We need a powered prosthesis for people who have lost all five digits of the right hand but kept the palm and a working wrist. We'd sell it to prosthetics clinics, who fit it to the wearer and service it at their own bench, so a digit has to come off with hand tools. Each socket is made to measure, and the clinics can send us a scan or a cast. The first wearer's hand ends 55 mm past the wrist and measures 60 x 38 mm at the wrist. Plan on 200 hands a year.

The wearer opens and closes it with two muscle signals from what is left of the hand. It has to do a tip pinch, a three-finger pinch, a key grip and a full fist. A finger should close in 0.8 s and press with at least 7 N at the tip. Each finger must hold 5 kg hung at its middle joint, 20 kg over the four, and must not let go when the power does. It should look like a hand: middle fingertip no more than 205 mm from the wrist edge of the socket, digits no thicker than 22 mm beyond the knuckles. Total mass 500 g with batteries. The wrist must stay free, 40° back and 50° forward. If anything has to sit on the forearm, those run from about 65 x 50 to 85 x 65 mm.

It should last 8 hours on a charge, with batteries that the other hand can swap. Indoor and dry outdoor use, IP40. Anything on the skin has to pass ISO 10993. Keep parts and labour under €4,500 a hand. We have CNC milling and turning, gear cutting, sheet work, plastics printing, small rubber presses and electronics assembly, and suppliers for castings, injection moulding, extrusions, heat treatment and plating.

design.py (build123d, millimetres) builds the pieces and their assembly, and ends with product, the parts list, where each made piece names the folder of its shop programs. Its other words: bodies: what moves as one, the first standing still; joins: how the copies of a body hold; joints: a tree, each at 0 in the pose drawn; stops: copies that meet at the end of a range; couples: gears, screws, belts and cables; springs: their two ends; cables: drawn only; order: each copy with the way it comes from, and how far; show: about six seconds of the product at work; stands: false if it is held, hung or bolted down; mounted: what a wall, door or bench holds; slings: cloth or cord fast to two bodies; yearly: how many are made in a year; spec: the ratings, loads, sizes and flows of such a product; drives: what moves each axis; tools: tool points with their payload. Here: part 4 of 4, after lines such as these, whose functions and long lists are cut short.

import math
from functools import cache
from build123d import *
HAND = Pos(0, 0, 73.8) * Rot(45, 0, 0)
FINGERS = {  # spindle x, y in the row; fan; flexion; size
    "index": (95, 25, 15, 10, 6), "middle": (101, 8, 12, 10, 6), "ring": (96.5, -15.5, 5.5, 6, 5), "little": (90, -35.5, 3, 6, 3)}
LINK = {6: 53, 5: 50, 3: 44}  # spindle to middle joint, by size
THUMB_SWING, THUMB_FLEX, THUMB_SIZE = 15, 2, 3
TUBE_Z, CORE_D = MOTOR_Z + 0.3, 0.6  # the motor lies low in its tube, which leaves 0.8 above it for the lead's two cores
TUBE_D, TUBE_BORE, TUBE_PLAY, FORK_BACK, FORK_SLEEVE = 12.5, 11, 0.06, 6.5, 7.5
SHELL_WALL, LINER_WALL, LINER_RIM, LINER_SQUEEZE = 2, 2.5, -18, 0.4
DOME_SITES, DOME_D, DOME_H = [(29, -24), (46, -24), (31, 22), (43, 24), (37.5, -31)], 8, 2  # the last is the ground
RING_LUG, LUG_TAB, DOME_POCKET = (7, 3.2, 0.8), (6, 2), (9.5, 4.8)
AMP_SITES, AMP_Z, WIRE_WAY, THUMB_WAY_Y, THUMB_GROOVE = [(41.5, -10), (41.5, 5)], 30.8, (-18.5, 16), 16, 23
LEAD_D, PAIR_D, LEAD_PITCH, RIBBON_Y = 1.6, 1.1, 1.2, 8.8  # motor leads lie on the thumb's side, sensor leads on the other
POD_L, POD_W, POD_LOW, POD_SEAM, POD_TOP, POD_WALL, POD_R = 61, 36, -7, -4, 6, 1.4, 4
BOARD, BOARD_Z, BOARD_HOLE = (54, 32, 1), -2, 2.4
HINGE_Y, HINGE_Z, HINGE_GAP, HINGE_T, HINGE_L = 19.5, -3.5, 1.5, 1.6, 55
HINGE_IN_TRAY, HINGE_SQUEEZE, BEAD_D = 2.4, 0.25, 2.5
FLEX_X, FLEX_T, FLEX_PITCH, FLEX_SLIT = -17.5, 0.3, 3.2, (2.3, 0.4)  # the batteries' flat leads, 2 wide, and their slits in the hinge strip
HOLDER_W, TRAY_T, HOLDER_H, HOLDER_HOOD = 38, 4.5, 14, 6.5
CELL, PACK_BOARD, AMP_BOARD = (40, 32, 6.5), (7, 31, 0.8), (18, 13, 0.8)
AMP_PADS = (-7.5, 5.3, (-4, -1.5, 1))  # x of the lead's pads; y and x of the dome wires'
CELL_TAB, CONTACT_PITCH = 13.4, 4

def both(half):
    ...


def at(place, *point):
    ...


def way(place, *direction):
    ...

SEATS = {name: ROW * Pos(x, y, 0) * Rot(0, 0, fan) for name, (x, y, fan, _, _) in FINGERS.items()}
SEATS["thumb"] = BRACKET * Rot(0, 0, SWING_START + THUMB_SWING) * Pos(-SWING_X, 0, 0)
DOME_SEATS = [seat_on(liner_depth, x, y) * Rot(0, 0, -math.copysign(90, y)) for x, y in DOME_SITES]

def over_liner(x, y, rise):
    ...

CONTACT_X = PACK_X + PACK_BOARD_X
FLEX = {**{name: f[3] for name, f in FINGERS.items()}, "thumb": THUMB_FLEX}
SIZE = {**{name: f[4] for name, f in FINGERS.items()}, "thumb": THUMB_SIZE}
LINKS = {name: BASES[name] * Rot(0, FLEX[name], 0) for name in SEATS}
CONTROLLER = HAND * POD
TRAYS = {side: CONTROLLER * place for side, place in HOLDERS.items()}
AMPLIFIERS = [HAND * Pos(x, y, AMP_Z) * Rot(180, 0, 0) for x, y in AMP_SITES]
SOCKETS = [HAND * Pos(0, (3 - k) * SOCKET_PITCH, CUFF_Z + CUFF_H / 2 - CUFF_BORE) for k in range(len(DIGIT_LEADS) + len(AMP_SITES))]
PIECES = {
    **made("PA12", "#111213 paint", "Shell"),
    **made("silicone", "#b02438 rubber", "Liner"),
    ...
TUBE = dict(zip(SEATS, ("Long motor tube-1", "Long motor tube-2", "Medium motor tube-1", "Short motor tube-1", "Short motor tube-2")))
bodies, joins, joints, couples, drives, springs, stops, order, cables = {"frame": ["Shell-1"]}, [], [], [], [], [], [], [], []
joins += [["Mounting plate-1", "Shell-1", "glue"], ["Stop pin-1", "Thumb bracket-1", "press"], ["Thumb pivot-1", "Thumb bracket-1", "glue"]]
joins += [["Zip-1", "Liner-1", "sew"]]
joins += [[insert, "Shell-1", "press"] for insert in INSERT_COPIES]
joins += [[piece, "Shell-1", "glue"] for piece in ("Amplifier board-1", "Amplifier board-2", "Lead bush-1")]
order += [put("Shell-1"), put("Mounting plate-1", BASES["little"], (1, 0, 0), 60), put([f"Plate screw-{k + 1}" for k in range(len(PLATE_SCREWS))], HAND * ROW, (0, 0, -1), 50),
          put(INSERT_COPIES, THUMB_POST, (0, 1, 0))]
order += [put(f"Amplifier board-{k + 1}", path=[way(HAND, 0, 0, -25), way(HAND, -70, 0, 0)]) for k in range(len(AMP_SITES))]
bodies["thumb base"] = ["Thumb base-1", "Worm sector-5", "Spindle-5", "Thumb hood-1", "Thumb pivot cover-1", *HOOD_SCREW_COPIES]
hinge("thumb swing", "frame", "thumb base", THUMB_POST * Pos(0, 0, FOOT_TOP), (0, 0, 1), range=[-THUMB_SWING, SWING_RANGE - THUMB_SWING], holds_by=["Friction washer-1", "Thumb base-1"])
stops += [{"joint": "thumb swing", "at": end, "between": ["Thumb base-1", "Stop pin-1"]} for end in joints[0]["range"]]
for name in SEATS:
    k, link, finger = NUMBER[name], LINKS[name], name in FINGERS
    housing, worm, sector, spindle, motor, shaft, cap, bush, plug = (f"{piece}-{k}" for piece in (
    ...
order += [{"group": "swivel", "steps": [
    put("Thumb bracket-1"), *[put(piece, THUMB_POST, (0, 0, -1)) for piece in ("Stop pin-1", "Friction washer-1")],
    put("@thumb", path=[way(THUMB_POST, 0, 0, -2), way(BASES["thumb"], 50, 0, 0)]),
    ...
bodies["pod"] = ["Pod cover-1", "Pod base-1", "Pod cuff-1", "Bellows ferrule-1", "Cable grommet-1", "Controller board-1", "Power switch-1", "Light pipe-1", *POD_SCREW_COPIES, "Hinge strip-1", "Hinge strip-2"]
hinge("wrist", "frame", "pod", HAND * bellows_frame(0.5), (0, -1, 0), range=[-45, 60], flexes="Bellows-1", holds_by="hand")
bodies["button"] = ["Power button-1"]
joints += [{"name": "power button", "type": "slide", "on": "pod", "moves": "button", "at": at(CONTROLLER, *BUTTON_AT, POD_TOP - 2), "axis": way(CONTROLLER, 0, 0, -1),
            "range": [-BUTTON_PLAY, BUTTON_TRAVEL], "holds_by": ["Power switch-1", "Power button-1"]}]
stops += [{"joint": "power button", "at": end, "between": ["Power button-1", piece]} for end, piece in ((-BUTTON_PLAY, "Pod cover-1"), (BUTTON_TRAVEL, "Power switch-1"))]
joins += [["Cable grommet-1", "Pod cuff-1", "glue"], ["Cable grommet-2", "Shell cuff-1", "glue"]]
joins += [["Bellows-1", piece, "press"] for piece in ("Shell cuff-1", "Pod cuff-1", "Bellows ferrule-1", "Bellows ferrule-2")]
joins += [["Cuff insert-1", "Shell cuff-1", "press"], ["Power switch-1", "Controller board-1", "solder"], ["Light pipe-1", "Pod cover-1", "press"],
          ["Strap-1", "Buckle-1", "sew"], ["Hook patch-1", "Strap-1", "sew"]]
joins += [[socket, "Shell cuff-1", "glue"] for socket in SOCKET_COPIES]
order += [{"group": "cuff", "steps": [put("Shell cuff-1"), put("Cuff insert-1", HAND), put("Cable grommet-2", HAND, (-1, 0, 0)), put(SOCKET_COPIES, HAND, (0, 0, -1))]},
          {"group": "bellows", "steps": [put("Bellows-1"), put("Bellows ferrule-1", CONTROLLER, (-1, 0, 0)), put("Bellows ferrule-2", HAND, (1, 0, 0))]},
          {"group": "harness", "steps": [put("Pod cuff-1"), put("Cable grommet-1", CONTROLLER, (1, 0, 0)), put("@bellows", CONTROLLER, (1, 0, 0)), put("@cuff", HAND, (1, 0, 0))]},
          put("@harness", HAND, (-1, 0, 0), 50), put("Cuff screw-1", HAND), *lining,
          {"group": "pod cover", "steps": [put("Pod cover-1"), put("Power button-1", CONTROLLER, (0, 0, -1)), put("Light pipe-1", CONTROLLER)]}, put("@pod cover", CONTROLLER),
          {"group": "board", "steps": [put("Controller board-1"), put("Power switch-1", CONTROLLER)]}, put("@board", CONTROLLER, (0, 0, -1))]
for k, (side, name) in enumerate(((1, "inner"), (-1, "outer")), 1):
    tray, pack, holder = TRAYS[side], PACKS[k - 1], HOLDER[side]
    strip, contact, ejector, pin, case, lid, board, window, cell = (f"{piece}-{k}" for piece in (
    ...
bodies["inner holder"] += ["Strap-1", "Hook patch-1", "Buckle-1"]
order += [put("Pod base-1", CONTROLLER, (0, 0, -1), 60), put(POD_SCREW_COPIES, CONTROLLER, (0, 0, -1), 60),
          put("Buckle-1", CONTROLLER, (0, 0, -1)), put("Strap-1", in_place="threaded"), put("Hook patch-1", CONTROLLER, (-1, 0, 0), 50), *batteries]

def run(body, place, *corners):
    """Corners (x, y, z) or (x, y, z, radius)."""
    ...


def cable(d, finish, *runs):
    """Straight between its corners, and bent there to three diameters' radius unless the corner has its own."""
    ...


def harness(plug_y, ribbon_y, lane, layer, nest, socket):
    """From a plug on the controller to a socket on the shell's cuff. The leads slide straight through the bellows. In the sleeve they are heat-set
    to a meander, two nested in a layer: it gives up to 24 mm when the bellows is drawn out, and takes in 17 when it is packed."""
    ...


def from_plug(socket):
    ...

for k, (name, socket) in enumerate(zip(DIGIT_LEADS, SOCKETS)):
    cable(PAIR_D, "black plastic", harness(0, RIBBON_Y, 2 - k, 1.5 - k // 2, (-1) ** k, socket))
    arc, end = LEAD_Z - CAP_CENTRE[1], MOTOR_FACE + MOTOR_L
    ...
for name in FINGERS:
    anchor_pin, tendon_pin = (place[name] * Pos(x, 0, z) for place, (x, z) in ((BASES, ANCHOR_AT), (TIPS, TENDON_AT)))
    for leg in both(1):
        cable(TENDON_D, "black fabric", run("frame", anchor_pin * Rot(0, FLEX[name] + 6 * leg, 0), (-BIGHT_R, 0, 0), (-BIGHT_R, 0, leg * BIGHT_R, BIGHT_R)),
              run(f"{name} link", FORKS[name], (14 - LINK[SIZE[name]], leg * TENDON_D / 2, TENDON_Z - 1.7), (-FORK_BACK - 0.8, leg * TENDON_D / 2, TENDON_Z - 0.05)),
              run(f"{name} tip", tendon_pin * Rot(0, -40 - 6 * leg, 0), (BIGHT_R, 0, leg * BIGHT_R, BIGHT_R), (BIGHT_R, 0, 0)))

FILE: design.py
for k, (board, (x, y), socket, domes) in enumerate(zip(AMPLIFIERS, AMP_SITES, SOCKETS[::-1], ((0, 1, 4), (2, 3)))):
    cable(PAIR_D, "grey plastic", harness(-RIBBON_Y - 0.6, -RIBBON_Y, k - 0.5, -1.5, 2 * k - 1, socket))
    cable(LEAD_D, "grey rubber", from_plug(socket), run("frame", board, (AMP_PADS[0], 0, AMP_BOARD[2] + LEAD_D / 2)))
    side = math.copysign(1, y - DOME_SITES[domes[0]][1])
    for n, dome in enumerate(domes):
        r = AMP_BOARD[1] / 2 - 0.6 * n
        coil = [(u * r, v * side * r, 2.3 + 0.14 * i, 3) for i, (u, v) in enumerate(((1, 1), (1, -1), (-1, -1), (-1, 1)) * 2)]
        cable(0.5, "white plastic", run("frame", board, (AMP_PADS[2][n], side * AMP_PADS[1], AMP_BOARD[2] + 0.25), *coil[:-1]),
              run("frame", HAND, over_liner(DOME_SITES[dome][0], -side * 13, 2.2)), run("frame", HAND * DOME_SEATS[dome], (LUG_TAB[0] - 0.8, 0, RING_LUG[2] - LINER_SQUEEZE + 0.25)))
# The flat leads are potted in the holder's trough and slide in the hinge strip. Its whole range moves them 0.1; a fold under the board gives 6.
for side, name in ((1, "inner"), (-1, "outer")):
    for apart, pad in zip(both(FLEX_PITCH / 2), (13, 8.8)):
        fold = [(pad - 5, BOARD_Z - 1.2), (pad - 5, POD_LOW + 1.7), (12.4, POD_LOW + 1.7), (14.4, HINGE_Z), (HINGE_Y, HINGE_Z, 2)]
        cable(FLEX_T, "#b8702a plastic", run("pod", CONTROLLER, *[(FLEX_X, side * pad, BOARD_Z - z) for z in (0, 1.2)], *[(FLEX_X + apart, side * y, *z) for y, *z in fold]),
              run(f"{name} holder", TRAYS[side], *[(x, -side * y, HINGE_IN_TRAY) for x, y in ((FLEX_X + apart, 16), (FLEX_X + apart, 10), (CONTACT_X + apart / 2, 4))]))
    for y, colour in ((-CELL_TAB, "red"), (CELL_TAB, "black")):
        cable(0.8, f"{colour} plastic", run(f"{name} holder", TRAYS[side] * Pos(CONTACT_X, y, TRAY_T + 2.2), (2, 0, 0), (4.2, 0, 0)))


def grip(swing, *flexions):
    return {"thumb swing": swing - THUMB_SWING, **{f"{name} knuckle": angle - FLEX[name] for name, angle in zip(("thumb", *FINGERS), flexions)}}


product = {
    "name": "Powered partial-hand prosthesis, five digits",
    "yearly": 200,
    "pieces": PIECES, "bodies": bodies, "joins": joins, "joints": joints, "stops": stops, "couples": couples, "drives": drives,
    "springs": springs, "cables": cables, "order": order,
    "slings": [["Strap-1", "inner holder", "outer holder"]],
    "stands": False,
    "mounted": ["Liner-1"],
    "tools": [{"on": TUBE[name], "at": at(LINKS[name], 15, 0, TUBE_Z - TUBE_D / 2), "payload_kg": 5} for name in SEATS],  # static limit, held by the worm
    "spec": {"grams": 500, "volts": 7.4, "ip": 40, "run_hours": 8,
             "loads": [{"on": TUBE[name], "newtons": 49, "way": way(LINKS[name], 0, 0, 1), "at": at(LINKS[name], LINK[SIZE[name]], 0, TUBE_Z - TUBE_D / 2)} for name in SEATS]},
    "show": [{"move": grip(0, 0, 0, 0, 0, 0), "seconds": 0.4},
             {"move": grip(45, 73, 52, 60, 65, 65), "seconds": 1},  # key grip
             {"move": grip(65, 25, 15, 10, 10, 10), "seconds": 0.8},
             {"move": grip(65, 59, 38, 10, 10, 10), "seconds": 0.5},  # tip pinch
             {"move": grip(76, 35, 20, 20, 10, 10), "seconds": 0.4},
             {"move": grip(76, 64, 38, 41, 10, 10), "seconds": 0.5},  # tripod pinch
             {"move": grip(80, 0, 0, 0, 0, 0), "seconds": 0.9},
             {"move": grip(80, 40, 62, 62, 68, 65), "seconds": 1},  # power grip
             {"move": grip(THUMB_SWING, *(FLEX[name] for name in ("thumb", *FINGERS))), "seconds": 1}],
}
